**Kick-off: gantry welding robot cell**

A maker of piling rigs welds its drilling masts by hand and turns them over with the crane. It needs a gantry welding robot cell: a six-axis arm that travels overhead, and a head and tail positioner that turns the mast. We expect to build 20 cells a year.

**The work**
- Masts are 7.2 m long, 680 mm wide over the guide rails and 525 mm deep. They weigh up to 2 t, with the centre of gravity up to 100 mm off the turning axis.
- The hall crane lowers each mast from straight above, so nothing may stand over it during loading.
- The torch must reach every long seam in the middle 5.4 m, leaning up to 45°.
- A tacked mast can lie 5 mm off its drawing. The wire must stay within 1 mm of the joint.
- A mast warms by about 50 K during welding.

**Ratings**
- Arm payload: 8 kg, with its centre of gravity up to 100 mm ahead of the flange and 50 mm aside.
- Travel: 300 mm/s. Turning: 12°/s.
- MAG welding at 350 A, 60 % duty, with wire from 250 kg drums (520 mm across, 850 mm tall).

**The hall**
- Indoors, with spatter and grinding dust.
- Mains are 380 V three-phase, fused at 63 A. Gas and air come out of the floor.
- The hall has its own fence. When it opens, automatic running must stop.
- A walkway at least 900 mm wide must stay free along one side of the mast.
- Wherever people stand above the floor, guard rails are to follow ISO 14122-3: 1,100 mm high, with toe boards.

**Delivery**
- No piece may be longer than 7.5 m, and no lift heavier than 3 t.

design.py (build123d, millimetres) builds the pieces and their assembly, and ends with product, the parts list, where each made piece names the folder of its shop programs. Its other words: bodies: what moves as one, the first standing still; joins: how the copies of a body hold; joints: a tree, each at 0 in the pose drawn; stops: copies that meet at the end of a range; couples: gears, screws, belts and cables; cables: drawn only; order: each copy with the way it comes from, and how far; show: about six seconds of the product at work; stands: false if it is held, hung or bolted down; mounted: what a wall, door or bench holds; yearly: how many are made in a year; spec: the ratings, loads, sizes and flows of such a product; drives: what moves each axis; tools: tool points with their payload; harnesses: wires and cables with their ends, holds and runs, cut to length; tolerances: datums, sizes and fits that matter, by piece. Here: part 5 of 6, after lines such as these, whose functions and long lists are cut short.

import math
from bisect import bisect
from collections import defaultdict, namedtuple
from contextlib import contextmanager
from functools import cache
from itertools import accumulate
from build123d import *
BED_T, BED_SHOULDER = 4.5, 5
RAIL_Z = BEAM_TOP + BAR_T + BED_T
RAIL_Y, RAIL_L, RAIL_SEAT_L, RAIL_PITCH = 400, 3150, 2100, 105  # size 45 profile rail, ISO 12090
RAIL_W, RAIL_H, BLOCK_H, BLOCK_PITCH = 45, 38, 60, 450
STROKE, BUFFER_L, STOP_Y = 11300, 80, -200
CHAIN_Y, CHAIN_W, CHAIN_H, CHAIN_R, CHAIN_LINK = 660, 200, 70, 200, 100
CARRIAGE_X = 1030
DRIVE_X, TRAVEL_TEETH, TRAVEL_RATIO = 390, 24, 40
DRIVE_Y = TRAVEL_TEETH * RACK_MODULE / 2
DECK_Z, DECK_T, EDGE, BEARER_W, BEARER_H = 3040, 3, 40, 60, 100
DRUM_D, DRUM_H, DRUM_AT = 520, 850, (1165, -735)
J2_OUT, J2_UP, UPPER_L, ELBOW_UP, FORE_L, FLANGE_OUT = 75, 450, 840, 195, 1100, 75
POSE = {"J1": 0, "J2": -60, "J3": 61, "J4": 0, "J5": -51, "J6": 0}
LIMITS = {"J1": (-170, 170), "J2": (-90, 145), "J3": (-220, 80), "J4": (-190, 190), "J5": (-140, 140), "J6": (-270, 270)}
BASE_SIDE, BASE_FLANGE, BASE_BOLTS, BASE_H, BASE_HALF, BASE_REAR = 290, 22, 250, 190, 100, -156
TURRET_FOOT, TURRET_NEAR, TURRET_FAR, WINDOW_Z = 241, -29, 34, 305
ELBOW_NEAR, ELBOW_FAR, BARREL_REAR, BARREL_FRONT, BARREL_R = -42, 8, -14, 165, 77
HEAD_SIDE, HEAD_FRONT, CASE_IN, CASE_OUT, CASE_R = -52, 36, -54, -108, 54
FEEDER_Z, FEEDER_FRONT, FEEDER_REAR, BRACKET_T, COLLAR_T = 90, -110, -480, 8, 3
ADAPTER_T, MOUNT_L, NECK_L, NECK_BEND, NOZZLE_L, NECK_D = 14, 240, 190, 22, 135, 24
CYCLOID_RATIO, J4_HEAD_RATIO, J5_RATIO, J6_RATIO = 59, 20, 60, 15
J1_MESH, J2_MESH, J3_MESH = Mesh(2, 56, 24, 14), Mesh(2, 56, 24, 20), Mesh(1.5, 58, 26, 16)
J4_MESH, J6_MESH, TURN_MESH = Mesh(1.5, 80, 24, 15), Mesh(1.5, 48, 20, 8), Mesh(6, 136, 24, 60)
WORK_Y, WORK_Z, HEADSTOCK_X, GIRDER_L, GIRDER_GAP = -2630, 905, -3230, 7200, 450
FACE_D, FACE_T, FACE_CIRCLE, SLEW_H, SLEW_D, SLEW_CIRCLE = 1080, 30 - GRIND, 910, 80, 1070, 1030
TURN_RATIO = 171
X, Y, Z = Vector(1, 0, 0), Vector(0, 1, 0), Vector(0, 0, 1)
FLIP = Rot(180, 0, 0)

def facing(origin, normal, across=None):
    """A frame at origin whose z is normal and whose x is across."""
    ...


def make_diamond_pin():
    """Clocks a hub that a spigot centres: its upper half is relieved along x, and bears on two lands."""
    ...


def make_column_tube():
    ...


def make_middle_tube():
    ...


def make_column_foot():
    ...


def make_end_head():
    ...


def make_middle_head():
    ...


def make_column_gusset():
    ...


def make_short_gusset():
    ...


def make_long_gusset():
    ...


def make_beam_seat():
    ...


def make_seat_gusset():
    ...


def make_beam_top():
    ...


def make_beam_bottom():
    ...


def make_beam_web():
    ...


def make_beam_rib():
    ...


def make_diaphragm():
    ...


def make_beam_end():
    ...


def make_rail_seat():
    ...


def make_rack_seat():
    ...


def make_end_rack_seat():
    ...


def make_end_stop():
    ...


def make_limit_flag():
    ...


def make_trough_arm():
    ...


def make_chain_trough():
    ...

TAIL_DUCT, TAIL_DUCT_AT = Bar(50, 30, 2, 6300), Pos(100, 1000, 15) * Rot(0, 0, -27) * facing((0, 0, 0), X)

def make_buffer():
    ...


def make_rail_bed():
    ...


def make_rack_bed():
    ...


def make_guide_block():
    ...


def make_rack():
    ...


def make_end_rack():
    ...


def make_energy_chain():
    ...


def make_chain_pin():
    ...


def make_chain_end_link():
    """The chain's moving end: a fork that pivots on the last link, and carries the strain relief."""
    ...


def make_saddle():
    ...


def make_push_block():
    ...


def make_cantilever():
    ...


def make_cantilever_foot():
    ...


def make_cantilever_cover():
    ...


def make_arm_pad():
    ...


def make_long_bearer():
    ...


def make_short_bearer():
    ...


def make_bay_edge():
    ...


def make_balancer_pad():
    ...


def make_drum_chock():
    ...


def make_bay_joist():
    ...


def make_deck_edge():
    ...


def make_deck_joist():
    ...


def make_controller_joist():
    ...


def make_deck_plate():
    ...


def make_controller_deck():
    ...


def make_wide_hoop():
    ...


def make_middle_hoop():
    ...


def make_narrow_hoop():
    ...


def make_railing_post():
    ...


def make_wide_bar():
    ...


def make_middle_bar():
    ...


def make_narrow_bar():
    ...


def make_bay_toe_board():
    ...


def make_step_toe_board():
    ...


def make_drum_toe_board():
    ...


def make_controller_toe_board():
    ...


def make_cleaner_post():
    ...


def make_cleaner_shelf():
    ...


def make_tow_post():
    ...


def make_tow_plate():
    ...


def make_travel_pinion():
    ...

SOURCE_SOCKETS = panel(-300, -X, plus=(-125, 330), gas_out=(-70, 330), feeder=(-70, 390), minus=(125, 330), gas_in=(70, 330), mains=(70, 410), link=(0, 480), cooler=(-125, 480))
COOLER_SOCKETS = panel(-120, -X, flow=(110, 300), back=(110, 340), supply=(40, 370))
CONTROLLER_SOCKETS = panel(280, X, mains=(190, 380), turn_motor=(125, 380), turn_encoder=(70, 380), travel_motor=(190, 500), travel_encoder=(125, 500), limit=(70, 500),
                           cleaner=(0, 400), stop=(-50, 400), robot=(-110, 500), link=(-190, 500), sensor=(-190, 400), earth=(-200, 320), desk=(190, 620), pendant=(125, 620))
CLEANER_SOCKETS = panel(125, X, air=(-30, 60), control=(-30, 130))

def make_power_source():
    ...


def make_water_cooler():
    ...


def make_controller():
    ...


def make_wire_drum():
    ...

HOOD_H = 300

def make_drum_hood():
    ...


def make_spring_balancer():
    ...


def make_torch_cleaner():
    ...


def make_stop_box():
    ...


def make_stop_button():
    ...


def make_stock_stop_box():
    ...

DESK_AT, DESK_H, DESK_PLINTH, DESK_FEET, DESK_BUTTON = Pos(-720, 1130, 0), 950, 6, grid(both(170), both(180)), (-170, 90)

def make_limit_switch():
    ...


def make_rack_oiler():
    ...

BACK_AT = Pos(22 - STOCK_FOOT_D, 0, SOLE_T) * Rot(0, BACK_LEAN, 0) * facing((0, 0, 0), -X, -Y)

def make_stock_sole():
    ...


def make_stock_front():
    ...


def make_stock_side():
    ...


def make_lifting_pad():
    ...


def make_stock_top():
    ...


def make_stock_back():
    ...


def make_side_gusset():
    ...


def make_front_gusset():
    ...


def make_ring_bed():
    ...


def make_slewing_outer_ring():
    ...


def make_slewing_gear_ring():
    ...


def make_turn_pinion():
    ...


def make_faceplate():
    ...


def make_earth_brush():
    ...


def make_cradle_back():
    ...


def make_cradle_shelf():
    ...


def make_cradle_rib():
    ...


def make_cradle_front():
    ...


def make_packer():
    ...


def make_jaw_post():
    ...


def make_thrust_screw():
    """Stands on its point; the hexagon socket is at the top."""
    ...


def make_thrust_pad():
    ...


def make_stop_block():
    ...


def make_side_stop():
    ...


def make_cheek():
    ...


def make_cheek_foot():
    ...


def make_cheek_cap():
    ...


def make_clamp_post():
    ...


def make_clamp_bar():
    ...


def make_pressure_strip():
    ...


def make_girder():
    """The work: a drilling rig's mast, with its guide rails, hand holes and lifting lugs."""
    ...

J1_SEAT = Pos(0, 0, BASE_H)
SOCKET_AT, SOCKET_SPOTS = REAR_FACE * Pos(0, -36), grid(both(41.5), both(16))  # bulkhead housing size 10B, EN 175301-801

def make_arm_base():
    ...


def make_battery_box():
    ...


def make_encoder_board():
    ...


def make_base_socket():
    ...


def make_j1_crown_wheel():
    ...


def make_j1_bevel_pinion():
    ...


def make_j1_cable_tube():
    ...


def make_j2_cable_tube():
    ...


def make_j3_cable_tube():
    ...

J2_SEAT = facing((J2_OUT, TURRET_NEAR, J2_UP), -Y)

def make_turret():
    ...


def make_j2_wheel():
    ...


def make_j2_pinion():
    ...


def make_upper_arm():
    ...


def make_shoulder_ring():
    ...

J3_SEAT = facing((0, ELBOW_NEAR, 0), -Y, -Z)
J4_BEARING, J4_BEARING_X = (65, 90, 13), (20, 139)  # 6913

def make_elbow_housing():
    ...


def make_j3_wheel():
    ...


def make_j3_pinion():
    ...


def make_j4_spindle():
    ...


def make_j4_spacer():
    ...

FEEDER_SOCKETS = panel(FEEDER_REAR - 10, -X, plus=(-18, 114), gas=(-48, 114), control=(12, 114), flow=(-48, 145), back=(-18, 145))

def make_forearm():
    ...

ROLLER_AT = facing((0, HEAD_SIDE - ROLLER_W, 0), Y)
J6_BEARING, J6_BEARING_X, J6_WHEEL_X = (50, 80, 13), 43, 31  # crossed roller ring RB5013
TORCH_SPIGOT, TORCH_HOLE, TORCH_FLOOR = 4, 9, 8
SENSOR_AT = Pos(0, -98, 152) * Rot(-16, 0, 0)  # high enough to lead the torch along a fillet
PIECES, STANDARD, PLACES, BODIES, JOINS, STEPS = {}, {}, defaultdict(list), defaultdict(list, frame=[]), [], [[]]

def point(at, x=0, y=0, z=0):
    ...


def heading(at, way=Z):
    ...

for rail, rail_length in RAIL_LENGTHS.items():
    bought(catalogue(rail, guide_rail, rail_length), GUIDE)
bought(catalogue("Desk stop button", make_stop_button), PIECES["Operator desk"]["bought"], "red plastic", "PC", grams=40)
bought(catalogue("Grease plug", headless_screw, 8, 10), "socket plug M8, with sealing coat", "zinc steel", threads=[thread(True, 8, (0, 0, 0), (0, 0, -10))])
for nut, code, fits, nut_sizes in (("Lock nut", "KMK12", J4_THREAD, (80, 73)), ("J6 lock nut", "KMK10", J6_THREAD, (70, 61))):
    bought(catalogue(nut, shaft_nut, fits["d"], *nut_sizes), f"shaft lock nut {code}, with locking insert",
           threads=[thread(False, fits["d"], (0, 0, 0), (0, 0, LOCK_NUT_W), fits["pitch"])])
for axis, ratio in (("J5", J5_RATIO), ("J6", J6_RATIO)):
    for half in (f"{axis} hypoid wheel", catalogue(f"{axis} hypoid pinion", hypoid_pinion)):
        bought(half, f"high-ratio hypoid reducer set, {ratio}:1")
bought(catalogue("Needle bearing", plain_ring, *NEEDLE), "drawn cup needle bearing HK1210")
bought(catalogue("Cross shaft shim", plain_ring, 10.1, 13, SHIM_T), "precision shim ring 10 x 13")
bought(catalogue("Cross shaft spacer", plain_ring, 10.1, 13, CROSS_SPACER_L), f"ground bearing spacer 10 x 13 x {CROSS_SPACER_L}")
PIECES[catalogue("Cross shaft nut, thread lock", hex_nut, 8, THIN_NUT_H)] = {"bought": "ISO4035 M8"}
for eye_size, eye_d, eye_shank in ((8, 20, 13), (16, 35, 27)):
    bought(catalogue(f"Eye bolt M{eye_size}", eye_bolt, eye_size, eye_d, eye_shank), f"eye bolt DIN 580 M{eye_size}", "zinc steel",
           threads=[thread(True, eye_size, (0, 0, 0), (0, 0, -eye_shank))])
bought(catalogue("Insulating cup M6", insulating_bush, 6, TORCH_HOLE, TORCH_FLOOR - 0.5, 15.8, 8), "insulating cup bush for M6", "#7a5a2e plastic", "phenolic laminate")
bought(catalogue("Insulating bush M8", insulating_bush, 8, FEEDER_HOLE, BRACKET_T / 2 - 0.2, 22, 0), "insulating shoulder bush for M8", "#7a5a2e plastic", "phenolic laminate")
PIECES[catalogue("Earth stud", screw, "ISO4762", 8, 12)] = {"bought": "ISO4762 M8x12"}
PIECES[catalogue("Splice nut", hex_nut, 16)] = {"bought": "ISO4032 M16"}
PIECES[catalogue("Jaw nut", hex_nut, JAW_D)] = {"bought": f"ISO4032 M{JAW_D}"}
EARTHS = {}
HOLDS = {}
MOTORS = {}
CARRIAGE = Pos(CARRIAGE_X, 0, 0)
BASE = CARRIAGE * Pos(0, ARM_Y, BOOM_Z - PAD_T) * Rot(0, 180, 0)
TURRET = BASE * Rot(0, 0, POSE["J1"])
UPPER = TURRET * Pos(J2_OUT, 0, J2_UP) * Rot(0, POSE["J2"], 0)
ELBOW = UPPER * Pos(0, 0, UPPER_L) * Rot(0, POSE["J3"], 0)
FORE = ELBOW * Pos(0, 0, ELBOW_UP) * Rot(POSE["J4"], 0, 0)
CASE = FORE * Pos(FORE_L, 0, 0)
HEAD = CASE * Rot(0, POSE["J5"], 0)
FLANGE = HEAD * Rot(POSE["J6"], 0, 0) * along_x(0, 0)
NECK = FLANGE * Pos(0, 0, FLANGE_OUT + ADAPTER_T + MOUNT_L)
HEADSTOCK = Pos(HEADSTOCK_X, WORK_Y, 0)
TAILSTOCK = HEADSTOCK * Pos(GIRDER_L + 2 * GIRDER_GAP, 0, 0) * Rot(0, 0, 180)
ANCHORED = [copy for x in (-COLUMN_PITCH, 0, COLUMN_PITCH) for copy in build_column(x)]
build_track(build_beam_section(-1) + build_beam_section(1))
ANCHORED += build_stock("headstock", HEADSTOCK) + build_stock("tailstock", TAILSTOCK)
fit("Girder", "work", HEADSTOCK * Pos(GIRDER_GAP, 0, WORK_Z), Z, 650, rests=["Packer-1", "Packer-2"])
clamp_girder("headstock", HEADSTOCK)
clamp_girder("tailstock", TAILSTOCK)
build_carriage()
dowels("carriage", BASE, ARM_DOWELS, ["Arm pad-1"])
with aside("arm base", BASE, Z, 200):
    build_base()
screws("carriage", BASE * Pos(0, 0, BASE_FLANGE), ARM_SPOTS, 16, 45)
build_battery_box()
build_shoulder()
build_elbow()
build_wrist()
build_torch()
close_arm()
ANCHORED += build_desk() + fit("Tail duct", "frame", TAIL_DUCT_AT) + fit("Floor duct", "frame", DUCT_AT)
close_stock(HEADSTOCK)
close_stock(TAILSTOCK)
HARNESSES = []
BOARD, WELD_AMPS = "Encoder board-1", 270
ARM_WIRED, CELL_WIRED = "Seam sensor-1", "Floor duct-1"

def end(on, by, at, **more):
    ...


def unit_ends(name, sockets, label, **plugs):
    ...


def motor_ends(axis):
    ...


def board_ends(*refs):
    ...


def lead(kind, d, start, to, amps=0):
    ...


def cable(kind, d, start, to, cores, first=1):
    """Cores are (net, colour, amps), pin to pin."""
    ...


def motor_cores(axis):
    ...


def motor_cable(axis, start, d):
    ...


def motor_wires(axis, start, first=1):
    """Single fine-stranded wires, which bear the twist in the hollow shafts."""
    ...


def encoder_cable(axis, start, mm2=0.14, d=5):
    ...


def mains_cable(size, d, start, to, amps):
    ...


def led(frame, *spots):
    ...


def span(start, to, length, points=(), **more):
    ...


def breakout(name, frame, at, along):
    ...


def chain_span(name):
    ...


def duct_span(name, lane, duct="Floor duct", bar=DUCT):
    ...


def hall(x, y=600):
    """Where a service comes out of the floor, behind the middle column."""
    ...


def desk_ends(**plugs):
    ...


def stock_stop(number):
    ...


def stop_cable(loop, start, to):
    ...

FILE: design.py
def harness(name, after, ends, runs, cables, wires=()):
    holds = {stop: HOLDS[stop] for run in runs for stop in (run["via"][0], run["via"][-1]) if stop not in ends}
    HARNESSES.append({"name": name, "after": after, "ends": ends, "holds": holds, "runs": runs, "cables": cables, "wires": list(wires)})


# Inside the arm; each bundle is clamped untwisted at the middle of its joint's range
def base_contacts(x):
    return end("Base socket-1", "mould", BASE * SOCKET_AT * Pos(x, 0) * FLIP)


def trunk_cores(supply_mm2):
    """One thicker pair feeds all six encoders, and each has a data pair."""
    return [("VIN", f"red {supply_mm2} mm2", 0.6), ("GND", f"black {supply_mm2} mm2", 0.6),
            *((f"SD{k + 1}{half}", colour, 0.02) for k in range(6) for half, colour in zip("AB", ("white", "blue")))]


CARRIED = ("J2", "J3", "J4", "J5", "J6")
breakout("box way", BASE, (5, -104, 64), Y)
breakout("J1 mouth", BASE, (0, -13, 92), Z)
harness("Arm", ARM_WIRED,
        {"arm contacts": base_contacts(-18), **board_ends(*CARRIED), **{k: v for axis in CARRIED for k, v in motor_ends(axis).items()}},
        [span("arm contacts", "base", 105),
         span("base", "J1 mouth", 120, led(BASE, (-22, -28, 42))),
         span("board J2", "box way", 80), span("board J3", "box way", 80), span("board J4", "box way", 95, led(BASE, (22, -142, 76))),
         span("board J5", "box way", 105, led(BASE, (34, -142, 78))), span("board J6", "box way", 110, led(BASE, (42, -144, 76))),
         span("box way", "J1 mouth", 125, led(BASE, (10, -50, 48))),
         span("J1 mouth", "turret", 295, led(BASE, (-13, 0, 170), (0, 13, 245), (0, 35, 293)), cover="braid"),
         span("turret", "J2 motor", 205, led(TURRET, (10, 170, 345)), cover="braid"),
         span("turret", "J2 encoder", 260, led(TURRET, (10, 210, 345))),
         span("turret", "shoulder", 470, led(TURRET, (35, 135, 375), (68, 100, 437), (J2_OUT, 34, J2_UP), (J2_OUT, -85, J2_UP)), cover="braid"),
         span("shoulder", "elbow", 1075, led(UPPER, (-60, -125, 180), (-104, -121, 420), (-98, -125, 680), (-70, -135, 780), (-20, -125, 825), (0, -80, UPPER_L), (0, 5, UPPER_L)),
              cover="braid"),
         span("elbow", "J3 motor", 170, led(ELBOW, (-45, 90, 100), (-53, 113, 55)), cover="braid"),
         span("elbow", "J3 encoder", 220, led(ELBOW, (-45, 105, 110), (-53, 144, 55))),
         span("elbow", "J4 motor", 295, led(ELBOW, (-90, 120, 115), (-175, 185, 135)), cover="braid"),
         span("elbow", "J4 encoder", 320, led(ELBOW, (-100, 110, 120), (-205, 180, 140))),
         span("elbow", "forearm", 995, led(ELBOW, (-65, 50, 125), (-75, 25, 175), (-26, 0, ELBOW_UP - 17)) + led(FORE, (190, -17, 0), (600, -35, 0)), cover="braid"),
         span("forearm", "J5 motor", 95), span("forearm", "J5 encoder", 115), span("forearm", "J6 motor", 100), span("forearm", "J6 encoder", 110)],
        [encoder_cable(axis, f"board {axis}") for axis in CARRIED],
        [wire for k, axis in enumerate(CARRIED) for wire in motor_wires(axis, "arm contacts", 6 * k + 1)])
breakout("J1 way in", BASE, (-135, 40, 115), X)
breakout("J1 way out", BASE, (-160, 220, 77), X)
harness("J1 leads", ARM_WIRED, {"J1 contacts": base_contacts(22), **board_ends("J1"), **motor_ends("J1")},
        [span("J1 contacts", "J1 way in", 130, led(BASE, (-103, 0, 117))),
         span("board J1", "J1 way in", 330, led(BASE, (-12, -126, 85), (-8, -100, 71), (-60, -68, 70), (-108, -30, 75), (-105, 20, 105))),
         span("J1 way in", "J1 way out", 285, led(BASE, (-185, 50, 115), (-235, 130, 96)), cover="braid"),
         span("J1 way out", "J1 motor", 100, cover="braid"), span("J1 way out", "J1 encoder", 110)],
        [encoder_cable("J1", "board J1")], motor_wires("J1", "J1 contacts"))
harness("Encoder trunk", ARM_WIRED, {"trunk contacts": base_contacts(5), **board_ends("J7")},
        [span("board J7", "trunk contacts", 295, led(BASE, (-25, -128, 80), (-9, -100, 59), (-60, -72, 60), (-115, -50, 88)))],
        [cable("14x0.14 screened cable, twisted pairs", 6.6, "board J7", "trunk contacts", trunk_cores(0.22))])
harness("Torch cable", ARM_WIRED,
        {"feeder outlet": end("Wire feeder-1", "mould", ELBOW * facing((FEEDER_FRONT, 0, ELBOW_UP), X)),
         "torch inlet": end("Torch mount-1", "mould", FLANGE * Pos(0, 0, FLANGE_OUT + ADAPTER_T + TORCH_SPIGOT + 1) * FLIP)},
        [span("feeder outlet", "torch inlet", 1480, led(FORE, (0, 4, 4), (190, 6, 0), (450, 10, 25), (740, 5, 0), (1020, 0, -45)) + led(HEAD, (10, 0, 0)), cover="sleeve")],
        [lead(f"{what} robot hose", 5, "feeder outlet", "torch inlet") for what in ("wire liner", "gas", "water flow", "water return")],
        [["WELD+", "feeder outlet.1", "torch inlet.1", "50 mm2 black flex", WELD_AMPS],
         *([net, f"feeder outlet.{k + 2}", f"torch inlet.{k + 2}", "0.25 mm2 white flex", 0.02] for k, net in enumerate(("CRASH A", "CRASH B")))])

# Welding dress: from the deck through J1, then outside along the upper arm to the feeder and the seam sensor
breakout("feeder tail", ELBOW, (FEEDER_REAR - 130, -18, 125), X)
harness("Welding dress", ARM_WIRED,
        {**unit_ends("Power source", SOURCE_SOCKETS, "source", plus="screw", gas_out="fitting", feeder="M17 10"),
         **unit_ends("Water cooler", COOLER_SOCKETS, "cooler", flow="fitting", back="fitting"),
         **unit_ends("Controller", CONTROLLER_SOCKETS, "cabinet", sensor="M12 8"),
         **unit_ends("Wire feeder", FEEDER_SOCKETS, "feeder", plus="screw", gas="fitting", control="M17 10", flow="fitting", back="fitting"),
         "sensor": end("Seam sensor-1", "M12 8", NECK * SENSOR_AT * facing((-4, -15, -105), -Z))},
        [span("source plus", "dress top", 345, led(CARRIAGE, (100, -1540, 3350))),
         span("source gas out", "dress top", 405, led(CARRIAGE, (85, -1500, 3350))),
         span("source feeder", "dress top", 395, led(CARRIAGE, (70, -1500, 3400))),
         span("cooler flow", "dress top", 385, led(CARRIAGE, (125, -1600, 3315))),
         span("cooler back", "dress top", 405, led(CARRIAGE, (125, -1590, 3340))),
         span("cabinet sensor", "sensor top", 385, led(CARRIAGE, (-110, -740, 3370))),
         span("sensor top", "dress top", 810, led(CARRIAGE, (-70, -1400, 3275))),
         span("dress top", "dress side", 535, led(CARRIAGE, (130, -1840, 3290), (178, -1950, 3190)), cover="ties"),
         span("dress side", "turret dress", 765, led(BASE, (-215, 32, -50), (-225, 28, 25), (BASE_REAR, 28, 55), (-72, 34, 32), (-18, 25, 45),
                                                     (0, 13, 92), (13, 0, 170), (0, -13, 245), (0, -35, 293)), cover="braid"),
         span("turret dress", "arm dress", 595, led(TURRET, (20, -170, 318), (90, -215, 370)) + led(UPPER, (-35, -210, 10), (-90, -192, 140)), cover="ties"),
         span("arm dress", "elbow dress", 315, led(UPPER, (-150, -182, 430)), cover="ties"),
         span("elbow dress", "feeder tail", 1185, led(UPPER, (-165, -195, 790)) + led(ELBOW, (-160, -160, 5), (-400, -125, 80), (-600, -120, 20), (-700, -60, 70)), cover="white sleeve"),
         span("feeder tail", "feeder plus", 125), span("feeder tail", "feeder gas", 130), span("feeder tail", "feeder control", 80),
         span("feeder tail", "feeder flow", 135), span("feeder tail", "feeder back", 130),
         span("elbow dress", "elbow sensor", 795, led(UPPER, (-110, -200, 760)) + led(ELBOW, (-20, -205, 40), (60, -190, 130), (135, -140, 60), (95, -80, 20))),
         span("elbow sensor", "forearm sensor", 930, led(FORE, (160, -70, -55), (330, -85, 0), (560, -125, 25), (750, -135, -50))),
         span("forearm sensor", "sensor", 790, led(FORE, (1090, -85, -100), (1280, -50, -50), (1370, -15, 65)))],
        [lead("red gas hose", 8, "source gas out", "feeder gas"), lead("10x0.5 grey robot cable", 8.5, "source feeder", "feeder control", 3),
         lead("grey water hose", 6, "cooler flow", "feeder flow"), lead("grey water hose", 6, "cooler back", "feeder back"),
         lead("8x0.14 screened robot cable, twisted pairs", 7.5, "cabinet sensor", "sensor", 0.5)],
        [["WELD+", "source plus.1", "feeder plus.1", "70 mm2 black flex", WELD_AMPS]])

# On the carriage
POWER_CORES = [(net, f"{colour} {2.5 if axis in ('J1', 'J2') else 1} mm2", amps) for axis in POSE for net, colour, amps in motor_cores(axis)[:3]]
POWER_CORES += [*((f"{axis} brake", "red 0.5 mm2", 0.5) for axis in POSE), ("0V", "blue 0.5 mm2", 3), ("PE", "green-yellow 2.5 mm2", 0)]
harness("Robot cable", "Base plug-1",
        {"cabinet robot": end("Controller-1", "heavy-duty 46", PLACES["Controller"][0] * CONTROLLER_SOCKETS["robot"], amps=16),
         "base plug": end("Base socket-1", "heavy-duty 46", BASE * SOCKET_AT * Pos(0, 0, 120), drawn="Base plug-1", amps=16)},
        [span("cabinet robot", "robot top", 540, led(CARRIAGE, (0, -660, 3420))),
         span("robot top", "robot side", 770, led(CARRIAGE, (70, -1120, 3290), (175, -1260, 3240), (178, -1370, 3080))),
         span("robot side", "robot tip", 395),
         span("robot tip", "base plug", 620, led(BASE, (-300, 0, -160), (-400, -36, -10), (-380, -36, 80)))],
        [cable("26x1 grey screened cable", 18, "cabinet robot", "base plug", POWER_CORES),
         cable("14x0.14 grey screened cable, twisted pairs", 7.6, "cabinet robot", "base plug", trunk_cores(1.5), len(POWER_CORES) + 1)])
harness("Source link", "Base plug-1", {**unit_ends("Controller", CONTROLLER_SOCKETS, "cabinet", link="M12 8"), **unit_ends("Power source", SOURCE_SOCKETS, "source", link="M12 8")},
        [span("cabinet link", "link", 480, led(CARRIAGE, (-60, -740, 3430))), span("link", "source link", 640, led(CARRIAGE, (0, -1280, 3420)))],
        [lead("8x0.25 screened cable, twisted pairs", 9, "cabinet link", "source link", 0.2)])
harness("Cooler lead", "Base plug-1", {**unit_ends("Power source", SOURCE_SOCKETS, "source", cooler="M17 6"), **unit_ends("Water cooler", COOLER_SOCKETS, "cooler", supply="M17 6")},
        [span("source cooler", "cooler supply", 370, led(CARRIAGE, (130, -1570, 3500), (210, -1660, 3420)))], [lead("6x0.75 cable", 8, "source cooler", "cooler supply", 1)])
harness("Travel", "Base plug-1",
        {**unit_ends("Controller", CONTROLLER_SOCKETS, "cabinet", travel_motor="M17 6", travel_encoder="M12 8", limit="M12 4"), **motor_ends("travel"),
         "limit": end("Limit switch-1", "mould", PLACES["Limit switch"][0] * Pos(0, 0, 16))},
        [span("cabinet travel motor", "travel", 435, led(CARRIAGE, (-40, -260, 3440))),
         span("cabinet travel encoder", "travel", 485, led(CARRIAGE, (-30, -300, 3440))),
         span("cabinet limit", "travel", 530, led(CARRIAGE, (-20, -340, 3440))),
         span("travel", "travel tail", 80),
         span("travel tail", "travel motor", 590, led(CARRIAGE, (105, 130, 3330), (280, 190, 3210))),
         span("travel tail", "travel encoder", 545, led(CARRIAGE, (105, 100, 3335), (290, 160, 3240))),
         span("travel tail", "limit", 1135, led(CARRIAGE, (-80, 70, 3330), (-180, 80, 3250), (-185, 85, 3000), (-260, 100, 2880), (-380, 215, 2880), (-450, 250, 2965)))],
        [motor_cable("travel", "cabinet travel motor", 11), encoder_cable("travel", "cabinet travel encoder"),
         cable("3x0.34 cable", 4.5, "cabinet limit", "limit", [("+24V", "brown", 0.1), ("0V", "blue", 0.1), ("OVERTRAVEL", "black", 0.1)])])
harness("Cleaner", "Base plug-1",
        {"hall air": hall(-100), **unit_ends("Controller", CONTROLLER_SOCKETS, "cabinet", cleaner="M12 8", stop="M12 4"),
         **unit_ends("Torch cleaner", CLEANER_SOCKETS, "cleaner", air="fitting", control="M12 8"), "stop": end("Stop box-1", "M12 4", PLACES["Stop box"][0] * Pos(0, 0, 230))},
        [span("hall air", "air low", 520, [[-100, 460, 200]]),
         span("air low", "air high", 1495),
         span("air high", "air fixed", 1360, [[-60, 600, 2250], [250, CHAIN_Y + 55, 2580]]),
         chain_span("air"),
         span("air towed", "air tail", 780, led(CARRIAGE, (400, CHAIN_Y + 45, 3050), (310, CHAIN_Y + 45, 3110), (200, 560, 3130))),
         span("air tail", "air front", 705),
         span("air front", "post high", 640, led(CARRIAGE, (185, -640, 3030), (175, -655, 2830))),
         span("cabinet cleaner", "cleaner top", 360, led(CARRIAGE, (-130, -500, 3380), (-172, -550, 3260))),
         span("cabinet stop", "cleaner top", 350, led(CARRIAGE, (-130, -535, 3380), (-172, -560, 3260))),
         span("cleaner top", "post high", 760, led(CARRIAGE, (-165, -560, 2850), (0, -550, 2800), (85, -630, 2770))),
         span("post high", "post low", 1210, cover="ties"),
         span("post low", "cleaner air", 615, led(CARRIAGE, (150, -820, 1290), (210, -885, 1120))),
         span("post low", "cleaner control", 515, led(CARRIAGE, (140, -820, 1320), (200, -885, 1180))),
         span("post low", "stop", 240)],
        [lead("blue air hose", 10, "hall air", "cleaner air"), lead("8x0.25 cable", 6.2, "cabinet cleaner", "cleaner control", 0.5),
         stop_cable("STOP", "cabinet stop", "stop")])

# Through the energy chain and over the floor to the headstock
harness("Source supply", CELL_WIRED,
        {**desk_ends(source="M40 4"), "hall gas": hall(70), **unit_ends("Power source", SOURCE_SOCKETS, "source", mains="M40 4", gas_in="fitting", minus="screw"),
         "brush": end("Earth brush-1", "screw", PLACES["Earth brush"][0] * facing((-25, 0, 40), -X))},
        [span("desk source", "source low", 1380, [[-200, 1090, 260], [90, 850, 80], [115, 500, 140]]),
         span("hall gas", "source low", 520, [[80, 460, 200]]),
         span("brush", "return sole", 1705, led(HEADSTOCK, (40, 10, 835), (-10, -60, 920), (-200, -180, 800), (-480, -60, 200), (-655, -35, 140), (-735, 50, 100))),
         span("return sole", "return out", 645, led(HEADSTOCK, (-860, 600, 40))),
         duct_span("return", -22),
         span("return in", "source low", 1015, [[-400, 660, 60], [20, 420, 240]]),
         span("source low", "source high", 1495, cover="ties"),
         span("source high", "source fixed", 1185, [[110, 560, 2250], [300, CHAIN_Y - 55, 2570]], cover="ties"),
         chain_span("source"),
         span("source towed", "source tail", 755, led(CARRIAGE, (370, CHAIN_Y - 45, 3070), (260, CHAIN_Y - 55, 3190), (140, 480, 3280)), cover="ties"),
         span("source tail", "source middle", 725, cover="ties"),
         span("source middle", "source front", 570, cover="ties"),
         span("source front", "source mains", 445, led(CARRIAGE, (30, -1200, 3400))),
         span("source front", "source gas in", 410, led(CARRIAGE, (115, -1230, 3360))),
         span("source front", "source minus", 350, led(CARRIAGE, (125, -1190, 3350)))],
        [mains_cable("4x10", 16.6, "desk source", "source mains", 35), lead("red gas hose", 10, "hall gas", "source gas in")],
        [["WELD-", "brush.1", "source minus.1", "70 mm2 black flex", WELD_AMPS]])
STOP_LEAD = [(-60, 1140, -130), (-290, 850, -70)]
breakout("headstock", HEADSTOCK, (-420, 200, 380), Z)
harness("Controller supply", CELL_WIRED,
        {**desk_ends(control="M40 4", head="M12 4"), "head stop": stock_stop(1),
         **unit_ends("Controller", CONTROLLER_SOCKETS, "cabinet", mains="M40 4", turn_motor="M23 6", turn_encoder="M12 8"), **motor_ends("turn")},
        [span("desk control", "control low", 1220, [[-230, 1010, 260], [-20, 800, 90], [0, 490, 150]]),
         span("head stop", "headstock stop", 790, led(HEADSTOCK * BACK_AT, *STOP_LEAD)), span("headstock stop", "headstock", 320), span("turn in", "desk head", 640, [[-400, 720, 20], [-330, 930, 50]]),
         span("turn motor", "headstock", 240), span("turn encoder", "headstock", 255),
         span("headstock", "turn sole", 785, led(HEADSTOCK, (-500, 60, 180), (-655, 25, 140), (-735, 130, 105))),
         span("turn sole", "turn out", 495, led(HEADSTOCK, (-815, 590, 40))),
         duct_span("turn", 22),
         span("turn in", "control low", 900, [[-400, 620, 60], [-70, 410, 220]]),
         span("control low", "control high", 1495, cover="ties"),
         span("control high", "control fixed", 1275, [[20, 580, 2250], [270, CHAIN_Y, 2575]], cover="ties"),
         chain_span("control"),
         span("control towed", "control tail", 950, led(CARRIAGE, (370, CHAIN_Y, 3070), (230, CHAIN_Y, 3200), (-30, 520, 3280)), cover="ties"),
         span("control tail", "control front", 310, cover="ties"),
         span("control front", "cabinet mains", 330, led(CARRIAGE, (-60, -210, 3350))),
         span("control front", "cabinet turn motor", 410, led(CARRIAGE, (-65, -270, 3340))),
         span("control front", "cabinet turn encoder", 470, led(CARRIAGE, (-85, -330, 3335)))],
        [mains_cable("4x6", 13.5, "desk control", "cabinet mains", 20), motor_cable("turn", "cabinet turn motor", 14), encoder_cable("turn", "cabinet turn encoder", 0.34, 7),
         stop_cable("HEAD STOP", "desk head", "head stop")])

# At the desk
harness("Hall mains", CELL_WIRED, {"hall mains": hall(-150, 1225), **desk_ends(mains="mould")},  # through a gland, onto the isolator
        [span("hall mains", "desk mains", 595)], [mains_cable("4x25", 24, "hall mains", "desk mains", 55)])
harness("Guard lead", CELL_WIRED, {"hall guard": hall(-330, 1130), **desk_ends(guard="M12 4")},
        [span("hall guard", "desk guard", 185)], [stop_cable("GUARD", "desk guard", "hall guard")])
harness("Pendant lead", CELL_WIRED, {"pendant": end("Teach pendant-1", "mould", PLACES["Teach pendant"][0] * facing((130, 0, 25), X)), **desk_ends(reel="mould")},
        [span("desk reel", "pendant", 380, led(DESK_AT, (360, 0, 890)))], [lead("12x0.25 screened cable, twisted pairs", 8.5, "desk reel", "pendant", 0.5)])  # 20 m more lie on a reel in the desk
harness("Tail stop", CELL_WIRED, {"tail stop": stock_stop(2), **desk_ends(tail="M12 4")},
        [span("tail stop", "tailstock stop", 790, led(TAILSTOCK * BACK_AT, *STOP_LEAD)),
         span("tailstock stop", "tail sole", 900, led(TAILSTOCK, (-530, 150, 230), (-600, 20, 150), (-700, 0, 140))),
         span("tail sole", "tail out", 725, led(TAILSTOCK, (-880, -500, 35), (-915, -690, 25))),
         duct_span("tail", 0, "Tail duct", TAIL_DUCT),
         span("tail in", "desk tail", 575, [[-150, 1075, 10]])],
        [stop_cable("TAIL STOP", "desk tail", "tail stop")])
harness("Desk link", CELL_WIRED, {**desk_ends(safety="M23 19", link="M12 12"), **unit_ends("Controller", CONTROLLER_SOCKETS, "cabinet", desk="M23 19", pendant="M12 12")},
        [span("desk safety", "desk low", 1040, [[-260, 930, 170], [-170, 700, 140], [-150, 460, 190]]),
         span("desk link", "desk low", 1085, [[-250, 980, 170], [-160, 700, 150], [-150, 460, 200]]),
         span("desk low", "desk high", 1495, cover="ties"),
         span("desk high", "desk fixed", 1310, [[-110, 620, 2250], [230, CHAIN_Y + 78, 2582]], cover="ties"),
         chain_span("desk"),
         span("desk towed", "desk rear", 950, led(CARRIAGE, (400, CHAIN_Y + 66, 3055), (300, CHAIN_Y + 60, 3150), (200, CHAIN_Y + 40, 3240), (10, 520, 3300)), cover="ties"),
         span("desk rear", "desk front", 370, cover="ties"),
         span("desk front", "cabinet desk", 520, led(CARRIAGE, (-30, -250, 3450))),
         span("desk front", "cabinet pendant", 570, led(CARRIAGE, (-30, -300, 3450)))],
        [lead("18x0.5 screened chain cable", 11.5, "desk safety", "cabinet desk", 0.5), lead("12x0.25 screened chain cable, twisted pairs", 8.5, "desk link", "cabinet pendant", 0.5)])

# Protective earth
for frame, stud in EARTHS.items():
    floor = Vector(stud["at"]) + Vector(stud["out"]) * 140
    earth = hall(floor.X, floor.Y)
    if frame == "Carriage":
        earth = end("Controller-1", "screw", PLACES["Controller"][0] * CONTROLLER_SOCKETS["earth"])
    harness(f"{frame} earth", "Controller-1" if frame == "Carriage" else CELL_WIRED, {"stud": stud, "earth": earth},
            [span("stud", "earth", 175 if frame == "Carriage" else 160)], [], [["PE", "stud.1", "earth.1", "16 mm2 green-yellow flex"]])

# The wire conduit from the drum to the feeder, and the balancer's rope that carries it
ROPE_END = [2525, -1930, 2125]
CABLES = [
    {"d": 11, "finish": "#77787a plastic", "through": [
        ["carriage", point(CARRIAGE, *DRUM_AT, DECK_Z + DRUM_H + HOOD_H + 60), [0, 0, 1]], ["carriage", [2440, -830, 4720], [0.2, -0.4, 1]],
        ["carriage", [2340, -1100, 4840], [-0.5, -1, -0.3]], ["carriage", [1900, -1930, 4105], [-0.4, -0.3, -1]], ["carriage", [1570, -1950, 3080], [-0.3, 0, -1]],
        ["carriage", [1480, -1800, 2500], [0.2, 0.3, -1]], ["carriage", [1900, -1760, 2080], [1, 0, -0.1]], ["carriage", ROPE_END, [1, -0.2, 0]],
        ["carriage", [2850, -1990, 1940], [0, 0, -1]], ["elbow", point(ELBOW, FEEDER_REAR - 60, 0, ELBOW_UP), heading(ELBOW, X)]]},
    {"d": 3, "finish": "steel", "through": [["carriage", point(PLACES["Spring balancer"][0], z=-200), [0.65, 0, -0.75]], ["carriage", ROPE_END, [0.65, 0, -0.75]]]}]

# ---------------------------------------------------------------- Axes and drives

def hinge(name, on, moves, at, axis=Z):
    limits = {"range": [limit - POSE[name] for limit in LIMITS[name]]} if name in LIMITS else {}
    return {"name": name, "type": "hinge", "on": on, "moves": moves, "at": point(at), "axis": heading(at, axis), **limits}


def spinner(name, on, at, axis=Z):
    return hinge(name, on, name, at, axis)


def couple(follows, drive, ratio, follower, driver, **more):
    return {"follows": follows, "drive": drive, "ratio": ratio, "between": [follower, driver], **more}


def step_up(mesh):
    return mesh.wheel / mesh.pinion


TRAVEL = [-STROKE / 2 - CARRIAGE_X, STROKE / 2 - CARRIAGE_X]
MOTOR_BODIES = {"travel": "carriage", "J1": "carriage", "J2": "turret", "J3": "elbow", "J4": "elbow", "J5": "forearm", "J6": "forearm", "turn": "frame"}
JOINTS = [
    {"name": "travel", "type": "slide", "on": "frame", "moves": "carriage", "at": [CARRIAGE_X, -RAIL_Y, RAIL_Z + RAIL_H], "axis": [1, 0, 0], "range": TRAVEL},
    hinge("J1", "carriage", "turret", BASE * J1_SEAT),
    hinge("J2", "turret", "upper arm", UPPER * Pos(0, TURRET_NEAR, 0), Y),
    hinge("J3", "upper arm", "elbow", ELBOW * Pos(0, ELBOW_NEAR, 0), Y),
    hinge("J4", "elbow", "forearm", FORE * Pos(J4_BEARING_X[1], 0, 0), X),
    hinge("J5", "forearm", "wrist", CASE * Pos(0, HEAD_SIDE, 0), Y),
    hinge("J6", "wrist", "flange", FLANGE * Pos(0, 0, J6_BEARING_X)),
    hinge("turn", "frame", "work", HEADSTOCK * Pos(BED_T + SLEW_H / 2, 0, WORK_Z), X),
    spinner("travel pinion", "carriage", PLACES["Travel pinion"][0], -Z),
    spinner("J1 input", "carriage", BASE * J1_SEAT),
    spinner("J2 input", "turret", TURRET * J2_SEAT),
    spinner("J3 input", "elbow", ELBOW * J3_SEAT),
    spinner("J4 pinion", "elbow", PLACES["J4 pinion"][0]),
    spinner("J6 cross shaft", "wrist", HEAD * ROLLER_AT, -Z),
    spinner("turn pinion", "frame", PLACES["Turn pinion"][0]),
    *[spinner(f"{axis} rotor", body, MOTORS[axis].at) for axis, body in MOTOR_BODIES.items()]]

COUPLES = [
    couple("travel pinion", "travel", -math.degrees(1 / DRIVE_Y), "Travel pinion-1", "Rack-4", unit=True),
    couple("J1 input", "J1", -CYCLOID_RATIO, "Reducer 200 input-1", "Reducer 200 output-1", unit=True),
    couple("J1 rotor", "J1 input", step_up(J1_MESH), "J1 bevel pinion-1", "J1 crown wheel-1"),
    couple("J2 input", "J2", CYCLOID_RATIO, "Reducer 200 input-2", "Reducer 200 output-2", unit=True),
    couple("J2 rotor", "J2 input", -step_up(J2_MESH), "J2 pinion-1", "J2 wheel-1"),
    couple("J3 input", "J3", -CYCLOID_RATIO, "Reducer 140 input-1", "Reducer 140 output-1", unit=True),
    couple("J3 rotor", "J3 input", -step_up(J3_MESH), "J3 pinion-1", "J3 wheel-1"),
    couple("J4 pinion", "J4", -step_up(J4_MESH), "J4 pinion-1", "J4 wheel-1"),
    couple("J5 rotor", "J5", J5_RATIO, "J5 hypoid pinion-1", "J5 hypoid wheel-1", unit=True),
    couple("J6 cross shaft", "J6", -step_up(J6_MESH), "J6 bevel shaft-1", "J6 bevel wheel-1"),
    couple("J6 rotor", "J6 cross shaft", J6_RATIO, "J6 hypoid pinion-1", "J6 hypoid wheel-1", unit=True),  # it also turns with J5
    couple("turn pinion", "turn", step_up(TURN_MESH), "Turn pinion-1", "Slewing gear ring-1"),
    *[couple(f"{axis} rotor", f"{axis} pinion", ratio, f"{axis.capitalize()} gearhead input-1", f"{axis.capitalize()} gearhead output-1", unit=True)
      for axis, ratio in (("travel", TRAVEL_RATIO), ("J4", J4_HEAD_RATIO), ("turn", TURN_RATIO))]]

# Rated and peak torque (N m; N on the travel) and top speed at each joint: the servo through its gearing (cycloidal stages
# at 80 % or less), or the reducer's rating if that is lower. The amplifier holds J6 to what the cross shaft's bearings bear.
RATINGS = {"travel": (6300, 16000, 300), "J1": (330, 980, 210), "J2": (870, 1780, 210), "J3": (268, 670, 220),
           "J4": (70, 160, 430), "J5": (19, 56, 450), "J6": (12, 20, 720), "turn": (7500, 18000, 12)}
DRIVES = [{"joint": axis, "by": [MOTORS[axis].rotor[0].replace("rotor", "stator"), *MOTORS[axis].rotor], "rated": rated, "peak": peak, "speed": speed, "brake": True,
           **({"with": "J5"} if axis == "J6" else {})} for axis, (rated, peak, speed) in RATINGS.items()]


def arm(*angles):
    return dict(zip(POSE, angles))


SHOW = [{"move": {"travel": 600, **arm(-18.5, 11.5, -6, 8.5, -13.5, 22)}, "seconds": 1},
        {"move": {"travel": -600}, "seconds": 1.6, "steady": True},
        {"move": arm(-21, 19, -8, 17, -21, -23), "seconds": 0.3},
        {"move": arm(-24, 27, -14, 26, -29.5, -68.5), "seconds": 0.3},
        {"move": arm(-35, 34.5, -20.5, 25.5, -23.5, -59), "seconds": 0.8, "steady": True},
        {"move": {"travel": 0, **arm(0, 40, -15, -90, 30, 205)}, "seconds": 1.1},
        {"move": {"turn": 180, **arm(0, 0, 0, 0, 0, 0)}, "seconds": 1.4}]

if __name__ == "__main__":
    assembly = Compound(children=[
        *[at * make_column_foot() for at in PLACES["Column foot"]],  # Column foot
        *[at * make_column_tube() for at in PLACES["Column tube"]],  # Column tube
        *[at * make_end_head() for at in PLACES["End head"]],  # End head
        *[at * make_column_gusset() for at in PLACES["Column gusset"]],  # Column gusset
        *[at * make_short_gusset() for at in PLACES["Short gusset"]],  # Short gusset
        *[at * STANDARD["Earth stud"]() for at in PLACES["Earth stud"]],  # Earth stud
        *[at * STANDARD["Hex bolt M20x60"]() for at in PLACES["Hex bolt M20x60"]],  # Hex bolt M20x60
        *[at * STANDARD["Anchor bolt 25"]() for at in PLACES["Anchor bolt 25"]],  # Anchor bolt 25
        *[at * make_middle_tube() for at in PLACES["Middle tube"]],  # Middle tube
        *[at * make_middle_head() for at in PLACES["Middle head"]],  # Middle head
        *[at * make_long_gusset() for at in PLACES["Long gusset"]],  # Long gusset
        *[at * make_beam_top() for at in PLACES["Beam top"]],  # Beam top
        *[at * make_beam_rib() for at in PLACES["Beam rib"]],  # Beam rib
        *[at * make_diaphragm() for at in PLACES["Diaphragm"]],  # Diaphragm
        *[at * make_beam_web() for at in PLACES["Beam web"]],  # Beam web
        *[at * make_beam_bottom() for at in PLACES["Beam bottom"]],  # Beam bottom
        *[at * make_beam_end() for at in PLACES["Beam end"]],  # Beam end
        *[at * make_beam_seat() for at in PLACES["Beam seat"]],  # Beam seat
        *[at * make_seat_gusset() for at in PLACES["Seat gusset"]],  # Seat gusset
        *[at * make_rail_seat() for at in PLACES["Rail seat"]],  # Rail seat
        *[at * make_rack_seat() for at in PLACES["Rack seat"]],  # Rack seat
        *[at * make_end_rack_seat() for at in PLACES["End rack seat"]],  # End rack seat
        *[at * make_end_stop() for at in PLACES["End stop"]],  # End stop
        *[at * make_limit_flag() for at in PLACES["Limit flag"]],  # Limit flag
        *[at * make_trough_arm() for at in PLACES["Trough arm"]],  # Trough arm
        *[at * STANDARD["Cap screw M20x40, thread lock"]() for at in PLACES["Cap screw M20x40, thread lock"]],  # Cap screw M20x40, thread lock
        *[at * STANDARD["Dowel 12x36"]() for at in PLACES["Dowel 12x36"]],  # Dowel 12x36
        *[at * STANDARD["Hex bolt M16x60"]() for at in PLACES["Hex bolt M16x60"]],  # Hex bolt M16x60
        *[at * STANDARD["Splice nut"]() for at in PLACES["Splice nut"]],  # Splice nut
        *[at * make_rail_bed() for at in PLACES["Rail bed"]],  # Rail bed
        *[at * make_rack_bed() for at in PLACES["Rack bed"]],  # Rack bed
        *[at * STANDARD["Medium guide rail"]() for at in PLACES["Medium guide rail"]],  # Medium guide rail
        *[at * STANDARD["Cap screw M12x40, thread lock"]() for at in PLACES["Cap screw M12x40, thread lock"]],  # Cap screw M12x40, thread lock
        *[at * STANDARD["Guide rail"]() for at in PLACES["Guide rail"]],  # Guide rail
        *[at * STANDARD["Short guide rail"]() for at in PLACES["Short guide rail"]],  # Short guide rail
        *[at * make_rack() for at in PLACES["Rack"]],  # Rack
        *[at * STANDARD["Cap screw M8x35, thread lock"]() for at in PLACES["Cap screw M8x35, thread lock"]],  # Cap screw M8x35, thread lock
        *[at * STANDARD["Dowel"]() for at in PLACES["Dowel"]],  # Dowel
        *[at * make_end_rack() for at in PLACES["End rack"]],  # End rack
        *[at * make_guide_block() for at in PLACES["Guide block"]],  # Guide block
        *[at * make_buffer() for at in PLACES["Buffer"]],  # Buffer
        *[at * make_chain_trough() for at in PLACES["Chain trough"]],  # Chain trough
        *[at * STANDARD["Cap screw M6x12, thread lock"]() for at in PLACES["Cap screw M6x12, thread lock"]],  # Cap screw M6x12, thread lock
        *[at * make_energy_chain() for at in PLACES["Energy chain"]],  # Energy chain
        *[at * make_chain_pin() for at in PLACES["Chain pin"]],  # Chain pin
        *[at * STANDARD["Cap screw M6x8, thread lock"]() for at in PLACES["Cap screw M6x8, thread lock"]],  # Cap screw M6x8, thread lock
        *[at * STANDARD["Cable clamp 30x25"]() for at in PLACES["Cable clamp 30x25"]],  # Cable clamp 30x25
        *[at * STANDARD["Cable clamp 28x25"]() for at in PLACES["Cable clamp 28x25"]],  # Cable clamp 28x25
        *[at * STANDARD["Cable clamp 10x25"]() for at in PLACES["Cable clamp 10x25"]],  # Cable clamp 10x25
        *[at * STANDARD["Cable clamp 20x25"]() for at in PLACES["Cable clamp 20x25"]],  # Cable clamp 20x25
        *[at * make_stock_sole() for at in PLACES["Stock sole"]],  # Stock sole
        *[at * make_stock_front() for at in PLACES["Stock front"]],  # Stock front
        *[at * make_stock_side() for at in PLACES["Stock side"]],  # Stock side
        *[at * make_lifting_pad() for at in PLACES["Lifting pad"]],  # Lifting pad
        *[at * make_stock_back() for at in PLACES["Stock back"]],  # Stock back
        *[at * make_stock_top() for at in PLACES["Stock top"]],  # Stock top
        *[at * make_side_gusset() for at in PLACES["Side gusset"]],  # Side gusset
        *[at * make_front_gusset() for at in PLACES["Front gusset"]],  # Front gusset
        *[at * STANDARD["Anchor bolt 30"]() for at in PLACES["Anchor bolt 30"]],  # Anchor bolt 30
        *[at * make_ring_bed() for at in PLACES["Ring bed"]],  # Ring bed
        *[at * make_slewing_outer_ring() for at in PLACES["Slewing outer ring"]],  # Slewing outer ring
        *[at * make_slewing_gear_ring() for at in PLACES["Slewing gear ring"]],  # Slewing gear ring
        *[at * STANDARD["Cap screw M16x80, thread lock"]() for at in PLACES["Cap screw M16x80, thread lock"]],  # Cap screw M16x80, thread lock
        *[at * STANDARD["Turn gearhead case"]() for at in PLACES["Turn gearhead case"]],  # Turn gearhead case
        *[at * STANDARD["Turn gearhead output"]() for at in PLACES["Turn gearhead output"]],  # Turn gearhead output
        *[at * STANDARD["Turn gearhead input"]() for at in PLACES["Turn gearhead input"]],  # Turn gearhead input
        *[at * make_turn_pinion() for at in PLACES["Turn pinion"]],  # Turn pinion
        *[at * STANDARD["Cap screw M16x45, thread lock"]() for at in PLACES["Cap screw M16x45, thread lock"]],  # Cap screw M16x45, thread lock
        *[at * STANDARD["Servo 3 kW stator"]() for at in PLACES["Servo 3 kW stator"]],  # Servo 3 kW stator
        *[at * STANDARD["Servo 3 kW rotor"]() for at in PLACES["Servo 3 kW rotor"]],  # Servo 3 kW rotor
        *[at * STANDARD["Servo 3 kW brake"]() for at in PLACES["Servo 3 kW brake"]],  # Servo 3 kW brake
        *[at * STANDARD["Servo 3 kW encoder"]() for at in PLACES["Servo 3 kW encoder"]],  # Servo 3 kW encoder
        *[at * STANDARD["Cap screw M12x35, thread lock"]() for at in PLACES["Cap screw M12x35, thread lock"]],  # Cap screw M12x35, thread lock
        *[at * make_earth_brush() for at in PLACES["Earth brush"]],  # Earth brush
        *[at * STANDARD["Cap screw M8x25, thread lock"]() for at in PLACES["Cap screw M8x25, thread lock"]],  # Cap screw M8x25, thread lock
        *[at * STANDARD["Cable clamp 25x40"]() for at in PLACES["Cable clamp 25x40"]],  # Cable clamp 25x40
        *[at * STANDARD["Cable clamp 14x40"]() for at in PLACES["Cable clamp 14x40"]],  # Cable clamp 14x40
        *[at * STANDARD["Cable clamp 6x25"]() for at in PLACES["Cable clamp 6x25"]],  # Cable clamp 6x25
        *[at * STANDARD["Grommet 60"]() for at in PLACES["Grommet 60"]],  # Grommet 60
        *[at * make_stock_stop_box() for at in PLACES["Stock stop box"]],  # Stock stop box
        *[at * make_stop_button() for at in PLACES["Stop button"]],  # Stop button
        *[at * make_faceplate() for at in PLACES["Faceplate"]],  # Faceplate
        *[at * STANDARD["Cap screw M16x40, thread lock"]() for at in PLACES["Cap screw M16x40, thread lock"]],  # Cap screw M16x40, thread lock
        *[at * make_cradle_back() for at in PLACES["Cradle back"]],  # Cradle back
        *[at * make_cradle_shelf() for at in PLACES["Cradle shelf"]],  # Cradle shelf
        *[at * make_cradle_rib() for at in PLACES["Cradle rib"]],  # Cradle rib
        *[at * make_cradle_front() for at in PLACES["Cradle front"]],  # Cradle front
        *[at * make_packer() for at in PLACES["Packer"]],  # Packer
        *[at * make_stop_block() for at in PLACES["Stop block"]],  # Stop block
        *[at * make_side_stop() for at in PLACES["Side stop"]],  # Side stop
        *[at * make_jaw_post() for at in PLACES["Jaw post"]],  # Jaw post
        *[at * make_cheek() for at in PLACES["Cheek"]],  # Cheek
        *[at * make_cheek_foot() for at in PLACES["Cheek foot"]],  # Cheek foot
        *[at * make_cheek_cap() for at in PLACES["Cheek cap"]],  # Cheek cap
        *[at * make_clamp_post() for at in PLACES["Clamp post"]],  # Clamp post
        *[at * STANDARD["Cap screw M20x45, thread lock"]() for at in PLACES["Cap screw M20x45, thread lock"]],  # Cap screw M20x45, thread lock
        *[at * make_thrust_screw() for at in PLACES["Thrust screw"]],  # Thrust screw
        *[at * STANDARD["Jaw nut"]() for at in PLACES["Jaw nut"]],  # Jaw nut
        *[at * make_thrust_pad() for at in PLACES["Thrust pad"]],  # Thrust pad
        *[at * make_girder() for at in PLACES["Girder"]],  # Girder
        *[at * STANDARD["Hex bolt M20x100"]() for at in PLACES["Hex bolt M20x100"]],  # Hex bolt M20x100
        *[at * make_pressure_strip() for at in PLACES["Pressure strip"]],  # Pressure strip
        *[at * make_clamp_bar() for at in PLACES["Clamp bar"]],  # Clamp bar
        *[at * STANDARD["Eye bolt M16"]() for at in PLACES["Eye bolt M16"]],  # Eye bolt M16
        *[at * STANDARD["Washer M20"]() for at in PLACES["Washer M20"]],  # Washer M20
        *[at * STANDARD["Hex bolt M24x100"]() for at in PLACES["Hex bolt M24x100"]],  # Hex bolt M24x100
        *[at * make_saddle() for at in PLACES["Saddle"]],  # Saddle
        *[at * make_tow_post() for at in PLACES["Tow post"]],  # Tow post
        *[at * make_tow_plate() for at in PLACES["Tow plate"]],  # Tow plate
        *[at * make_chain_end_link() for at in PLACES["Chain end link"]],  # Chain end link
        *[at * STANDARD["Cap screw M6x16, thread lock"]() for at in PLACES["Cap screw M6x16, thread lock"]],  # Cap screw M6x16, thread lock
        *[at * STANDARD["Cap screw M12x55, thread lock"]() for at in PLACES["Cap screw M12x55, thread lock"]],  # Cap screw M12x55, thread lock
        *[at * STANDARD["Travel gearhead case"]() for at in PLACES["Travel gearhead case"]],  # Travel gearhead case
        *[at * STANDARD["Travel gearhead output"]() for at in PLACES["Travel gearhead output"]],  # Travel gearhead output
        *[at * STANDARD["Travel gearhead input"]() for at in PLACES["Travel gearhead input"]],  # Travel gearhead input
        *[at * make_travel_pinion() for at in PLACES["Travel pinion"]],  # Travel pinion
        *[at * STANDARD["Cap screw M10x30, thread lock"]() for at in PLACES["Cap screw M10x30, thread lock"]],  # Cap screw M10x30, thread lock
        *[at * STANDARD["Servo 2 kW stator"]() for at in PLACES["Servo 2 kW stator"]],  # Servo 2 kW stator
        *[at * STANDARD["Servo 2 kW rotor"]() for at in PLACES["Servo 2 kW rotor"]],  # Servo 2 kW rotor
        *[at * STANDARD["Servo 2 kW brake"]() for at in PLACES["Servo 2 kW brake"]],  # Servo 2 kW brake
        *[at * STANDARD["Servo 2 kW encoder"]() for at in PLACES["Servo 2 kW encoder"]],  # Servo 2 kW encoder
        *[at * make_push_block() for at in PLACES["Push block"]],  # Push block
        *[at * STANDARD["Cap screw M8x30, thread lock"]() for at in PLACES["Cap screw M8x30, thread lock"]],  # Cap screw M8x30, thread lock
        *[at * STANDARD["Set screw M8x30, thread lock"]() for at in PLACES["Set screw M8x30, thread lock"]],  # Set screw M8x30, thread lock
        *[at * make_limit_switch() for at in PLACES["Limit switch"]],  # Limit switch
        *[at * make_rack_oiler() for at in PLACES["Rack oiler"]],  # Rack oiler
        *[at * make_cantilever() for at in PLACES["Cantilever"]],  # Cantilever
        *[at * make_cantilever_foot() for at in PLACES["Cantilever foot"]],  # Cantilever foot
        *[at * make_arm_pad() for at in PLACES["Arm pad"]],  # Arm pad
        *[at * make_cantilever_cover() for at in PLACES["Cantilever cover"]],  # Cantilever cover
        *[at * make_cleaner_post() for at in PLACES["Cleaner post"]],  # Cleaner post
        *[at * make_cleaner_shelf() for at in PLACES["Cleaner shelf"]],  # Cleaner shelf
        *[at * make_short_bearer() for at in PLACES["Short bearer"]],  # Short bearer
        *[at * make_long_bearer() for at in PLACES["Long bearer"]],  # Long bearer
        *[at * make_bay_joist() for at in PLACES["Bay joist"]],  # Bay joist
        *[at * make_deck_joist() for at in PLACES["Deck joist"]],  # Deck joist
        *[at * make_bay_edge() for at in PLACES["Bay edge"]],  # Bay edge
        *[at * make_deck_edge() for at in PLACES["Deck edge"]],  # Deck edge
        *[at * make_deck_plate() for at in PLACES["Deck plate"]],  # Deck plate
        *[at * make_drum_chock() for at in PLACES["Drum chock"]],  # Drum chock
        *[at * make_balancer_pad() for at in PLACES["Balancer pad"]],  # Balancer pad
        *[at * make_controller_joist() for at in PLACES["Controller joist"]],  # Controller joist
        *[at * make_controller_deck() for at in PLACES["Controller deck"]],  # Controller deck
        *[at * make_railing_post() for at in PLACES["Railing post"]],  # Railing post
        *[at * make_wide_bar() for at in PLACES["Wide bar"]],  # Wide bar
        *[at * make_wide_hoop() for at in PLACES["Wide hoop"]],  # Wide hoop
        *[at * make_middle_bar() for at in PLACES["Middle bar"]],  # Middle bar
        *[at * make_middle_hoop() for at in PLACES["Middle hoop"]],  # Middle hoop
        *[at * make_narrow_bar() for at in PLACES["Narrow bar"]],  # Narrow bar
        *[at * make_narrow_hoop() for at in PLACES["Narrow hoop"]],  # Narrow hoop
        *[at * make_bay_toe_board() for at in PLACES["Bay toe board"]],  # Bay toe board
        *[at * make_step_toe_board() for at in PLACES["Step toe board"]],  # Step toe board
        *[at * make_drum_toe_board() for at in PLACES["Drum toe board"]],  # Drum toe board
        *[at * make_controller_toe_board() for at in PLACES["Controller toe board"]],  # Controller toe board
        *[at * STANDARD["Cap screw M20x60, thread lock"]() for at in PLACES["Cap screw M20x60, thread lock"]],  # Cap screw M20x60, thread lock
        *[at * STANDARD["Cable clamp 16x25"]() for at in PLACES["Cable clamp 16x25"]],  # Cable clamp 16x25
        *[at * STANDARD["Cable clamp 25x25"]() for at in PLACES["Cable clamp 25x25"]],  # Cable clamp 25x25
        *[at * STANDARD["Cable clamp 8x25"]() for at in PLACES["Cable clamp 8x25"]],  # Cable clamp 8x25
        *[at * make_power_source() for at in PLACES["Power source"]],  # Power source
        *[at * STANDARD["Cap screw M8x16, thread lock"]() for at in PLACES["Cap screw M8x16, thread lock"]],  # Cap screw M8x16, thread lock
        *[at * make_water_cooler() for at in PLACES["Water cooler"]],  # Water cooler
        *[at * make_controller() for at in PLACES["Controller"]],  # Controller
        *[at * make_wire_drum() for at in PLACES["Wire drum"]],  # Wire drum
        *[at * make_drum_hood() for at in PLACES["Drum hood"]],  # Drum hood
        *[at * make_spring_balancer() for at in PLACES["Spring balancer"]],  # Spring balancer
        *[at * make_torch_cleaner() for at in PLACES["Torch cleaner"]],  # Torch cleaner
        *[at * make_stop_box() for at in PLACES["Stop box"]],  # Stop box
        *[at * make_arm_base() for at in PLACES["Arm base"]],  # Arm base
        *[at * STANDARD["Lip seal 58x72"]() for at in PLACES["Lip seal 58x72"]],  # Lip seal 58x72
        *[at * STANDARD["Grease plug"]() for at in PLACES["Grease plug"]],  # Grease plug
        *[at * STANDARD["Grommet 36"]() for at in PLACES["Grommet 36"]],  # Grommet 36
        *[at * STANDARD["Grommet 28"]() for at in PLACES["Grommet 28"]],  # Grommet 28
        *[at * STANDARD["Reducer 200 case"]() for at in PLACES["Reducer 200 case"]],  # Reducer 200 case
        *[at * STANDARD["Reducer 200 output"]() for at in PLACES["Reducer 200 output"]],  # Reducer 200 output
        *[at * STANDARD["Reducer 200 input"]() for at in PLACES["Reducer 200 input"]],  # Reducer 200 input
        *[at * make_j1_crown_wheel() for at in PLACES["J1 crown wheel"]],  # J1 crown wheel
        *[at * make_j1_cable_tube() for at in PLACES["J1 cable tube"]],  # J1 cable tube
        *[at * make_diamond_pin() for at in PLACES["Diamond pin"]],  # Diamond pin
        *[at * STANDARD["Cap screw M8x45, thread lock"]() for at in PLACES["Cap screw M8x45, thread lock"]],  # Cap screw M8x45, thread lock
        *[at * STANDARD["Servo 1 kW stator"]() for at in PLACES["Servo 1 kW stator"]],  # Servo 1 kW stator
        *[at * STANDARD["Servo 1 kW rotor"]() for at in PLACES["Servo 1 kW rotor"]],  # Servo 1 kW rotor
        *[at * STANDARD["Servo 1 kW brake"]() for at in PLACES["Servo 1 kW brake"]],  # Servo 1 kW brake
        *[at * STANDARD["Servo 1 kW encoder"]() for at in PLACES["Servo 1 kW encoder"]],  # Servo 1 kW encoder
        *[at * make_j1_bevel_pinion() for at in PLACES["J1 bevel pinion"]],  # J1 bevel pinion
        *[at * STANDARD["Set screw M5x6, thread lock"]() for at in PLACES["Set screw M5x6, thread lock"]],  # Set screw M5x6, thread lock
        *[at * STANDARD["Cap screw M6x20, thread lock"]() for at in PLACES["Cap screw M6x20, thread lock"]],  # Cap screw M6x20, thread lock
        *[at * STANDARD["Cable clamp 14x52"]() for at in PLACES["Cable clamp 14x52"]],  # Cable clamp 14x52
        *[at * make_base_socket() for at in PLACES["Base socket"]],  # Base socket
        *[at * STANDARD["Cap screw M4x12, thread lock"]() for at in PLACES["Cap screw M4x12, thread lock"]],  # Cap screw M4x12, thread lock
        *[at * make_battery_box() for at in PLACES["Battery box"]],  # Battery box
        *[at * STANDARD["Cap screw M6x25, thread lock"]() for at in PLACES["Cap screw M6x25, thread lock"]],  # Cap screw M6x25, thread lock
        *[at * make_encoder_board() for at in PLACES["Encoder board"]],  # Encoder board
        *[at * STANDARD["Cap screw M3x8, thread lock"]() for at in PLACES["Cap screw M3x8, thread lock"]],  # Cap screw M3x8, thread lock
        *[at * make_turret() for at in PLACES["Turret"]],  # Turret
        *[at * STANDARD["Cable clamp 20x40"]() for at in PLACES["Cable clamp 20x40"]],  # Cable clamp 20x40
        *[at * make_j2_wheel() for at in PLACES["J2 wheel"]],  # J2 wheel
        *[at * STANDARD["Retaining ring 75"]() for at in PLACES["Retaining ring 75"]],  # Retaining ring 75
        *[at * make_j2_cable_tube() for at in PLACES["J2 cable tube"]],  # J2 cable tube
        *[at * STANDARD["Servo 2.5 kW stator"]() for at in PLACES["Servo 2.5 kW stator"]],  # Servo 2.5 kW stator
        *[at * STANDARD["Servo 2.5 kW rotor"]() for at in PLACES["Servo 2.5 kW rotor"]],  # Servo 2.5 kW rotor
        *[at * STANDARD["Servo 2.5 kW brake"]() for at in PLACES["Servo 2.5 kW brake"]],  # Servo 2.5 kW brake
        *[at * STANDARD["Servo 2.5 kW encoder"]() for at in PLACES["Servo 2.5 kW encoder"]],  # Servo 2.5 kW encoder
        *[at * make_j2_pinion() for at in PLACES["J2 pinion"]],  # J2 pinion
        *[at * make_upper_arm() for at in PLACES["Upper arm"]],  # Upper arm
        *[at * make_shoulder_ring() for at in PLACES["Shoulder ring"]],  # Shoulder ring
        *[at * STANDARD["Cable clamp 16x32"]() for at in PLACES["Cable clamp 16x32"]],  # Cable clamp 16x32
        *[at * STANDARD["Eye bolt M8"]() for at in PLACES["Eye bolt M8"]],  # Eye bolt M8
        *[at * make_elbow_housing() for at in PLACES["Elbow housing"]],  # Elbow housing
        *[at * STANDARD["Cable clamp 16x52"]() for at in PLACES["Cable clamp 16x52"]],  # Cable clamp 16x52
        *[at * STANDARD["Lip seal 42x56"]() for at in PLACES["Lip seal 42x56"]],  # Lip seal 42x56
        *[at * STANDARD["Reducer 140 case"]() for at in PLACES["Reducer 140 case"]],  # Reducer 140 case
        *[at * STANDARD["Reducer 140 output"]() for at in PLACES["Reducer 140 output"]],  # Reducer 140 output
        *[at * STANDARD["Reducer 140 input"]() for at in PLACES["Reducer 140 input"]],  # Reducer 140 input
        *[at * make_j3_wheel() for at in PLACES["J3 wheel"]],  # J3 wheel
        *[at * STANDARD["Retaining ring 55"]() for at in PLACES["Retaining ring 55"]],  # Retaining ring 55
        *[at * make_j3_cable_tube() for at in PLACES["J3 cable tube"]],  # J3 cable tube
        *[at * STANDARD["Cap screw M6x35, thread lock"]() for at in PLACES["Cap screw M6x35, thread lock"]],  # Cap screw M6x35, thread lock
        *[at * make_j3_pinion() for at in PLACES["J3 pinion"]],  # J3 pinion
        *[at * STANDARD["Bearing 6913 outer ring"]() for at in PLACES["Bearing 6913 outer ring"]],  # Bearing 6913 outer ring
        *[at * STANDARD["Bearing 6913 inner ring"]() for at in PLACES["Bearing 6913 inner ring"]],  # Bearing 6913 inner ring
        *[at * STANDARD["Lip seal 75x90"]() for at in PLACES["Lip seal 75x90"]],  # Lip seal 75x90
        *[at * make_forearm() for at in PLACES["Forearm"]],  # Forearm
        *[at * STANDARD["Cable clamp 11x25"]() for at in PLACES["Cable clamp 11x25"]],  # Cable clamp 11x25
        *[at * make_j4_spindle() for at in PLACES["J4 spindle"]],  # J4 spindle
        *[at * STANDARD["Cap screw M5x20, thread lock"]() for at in PLACES["Cap screw M5x20, thread lock"]],  # Cap screw M5x20, thread lock
        *[at * make_j4_spacer() for at in PLACES["J4 spacer"]],  # J4 spacer
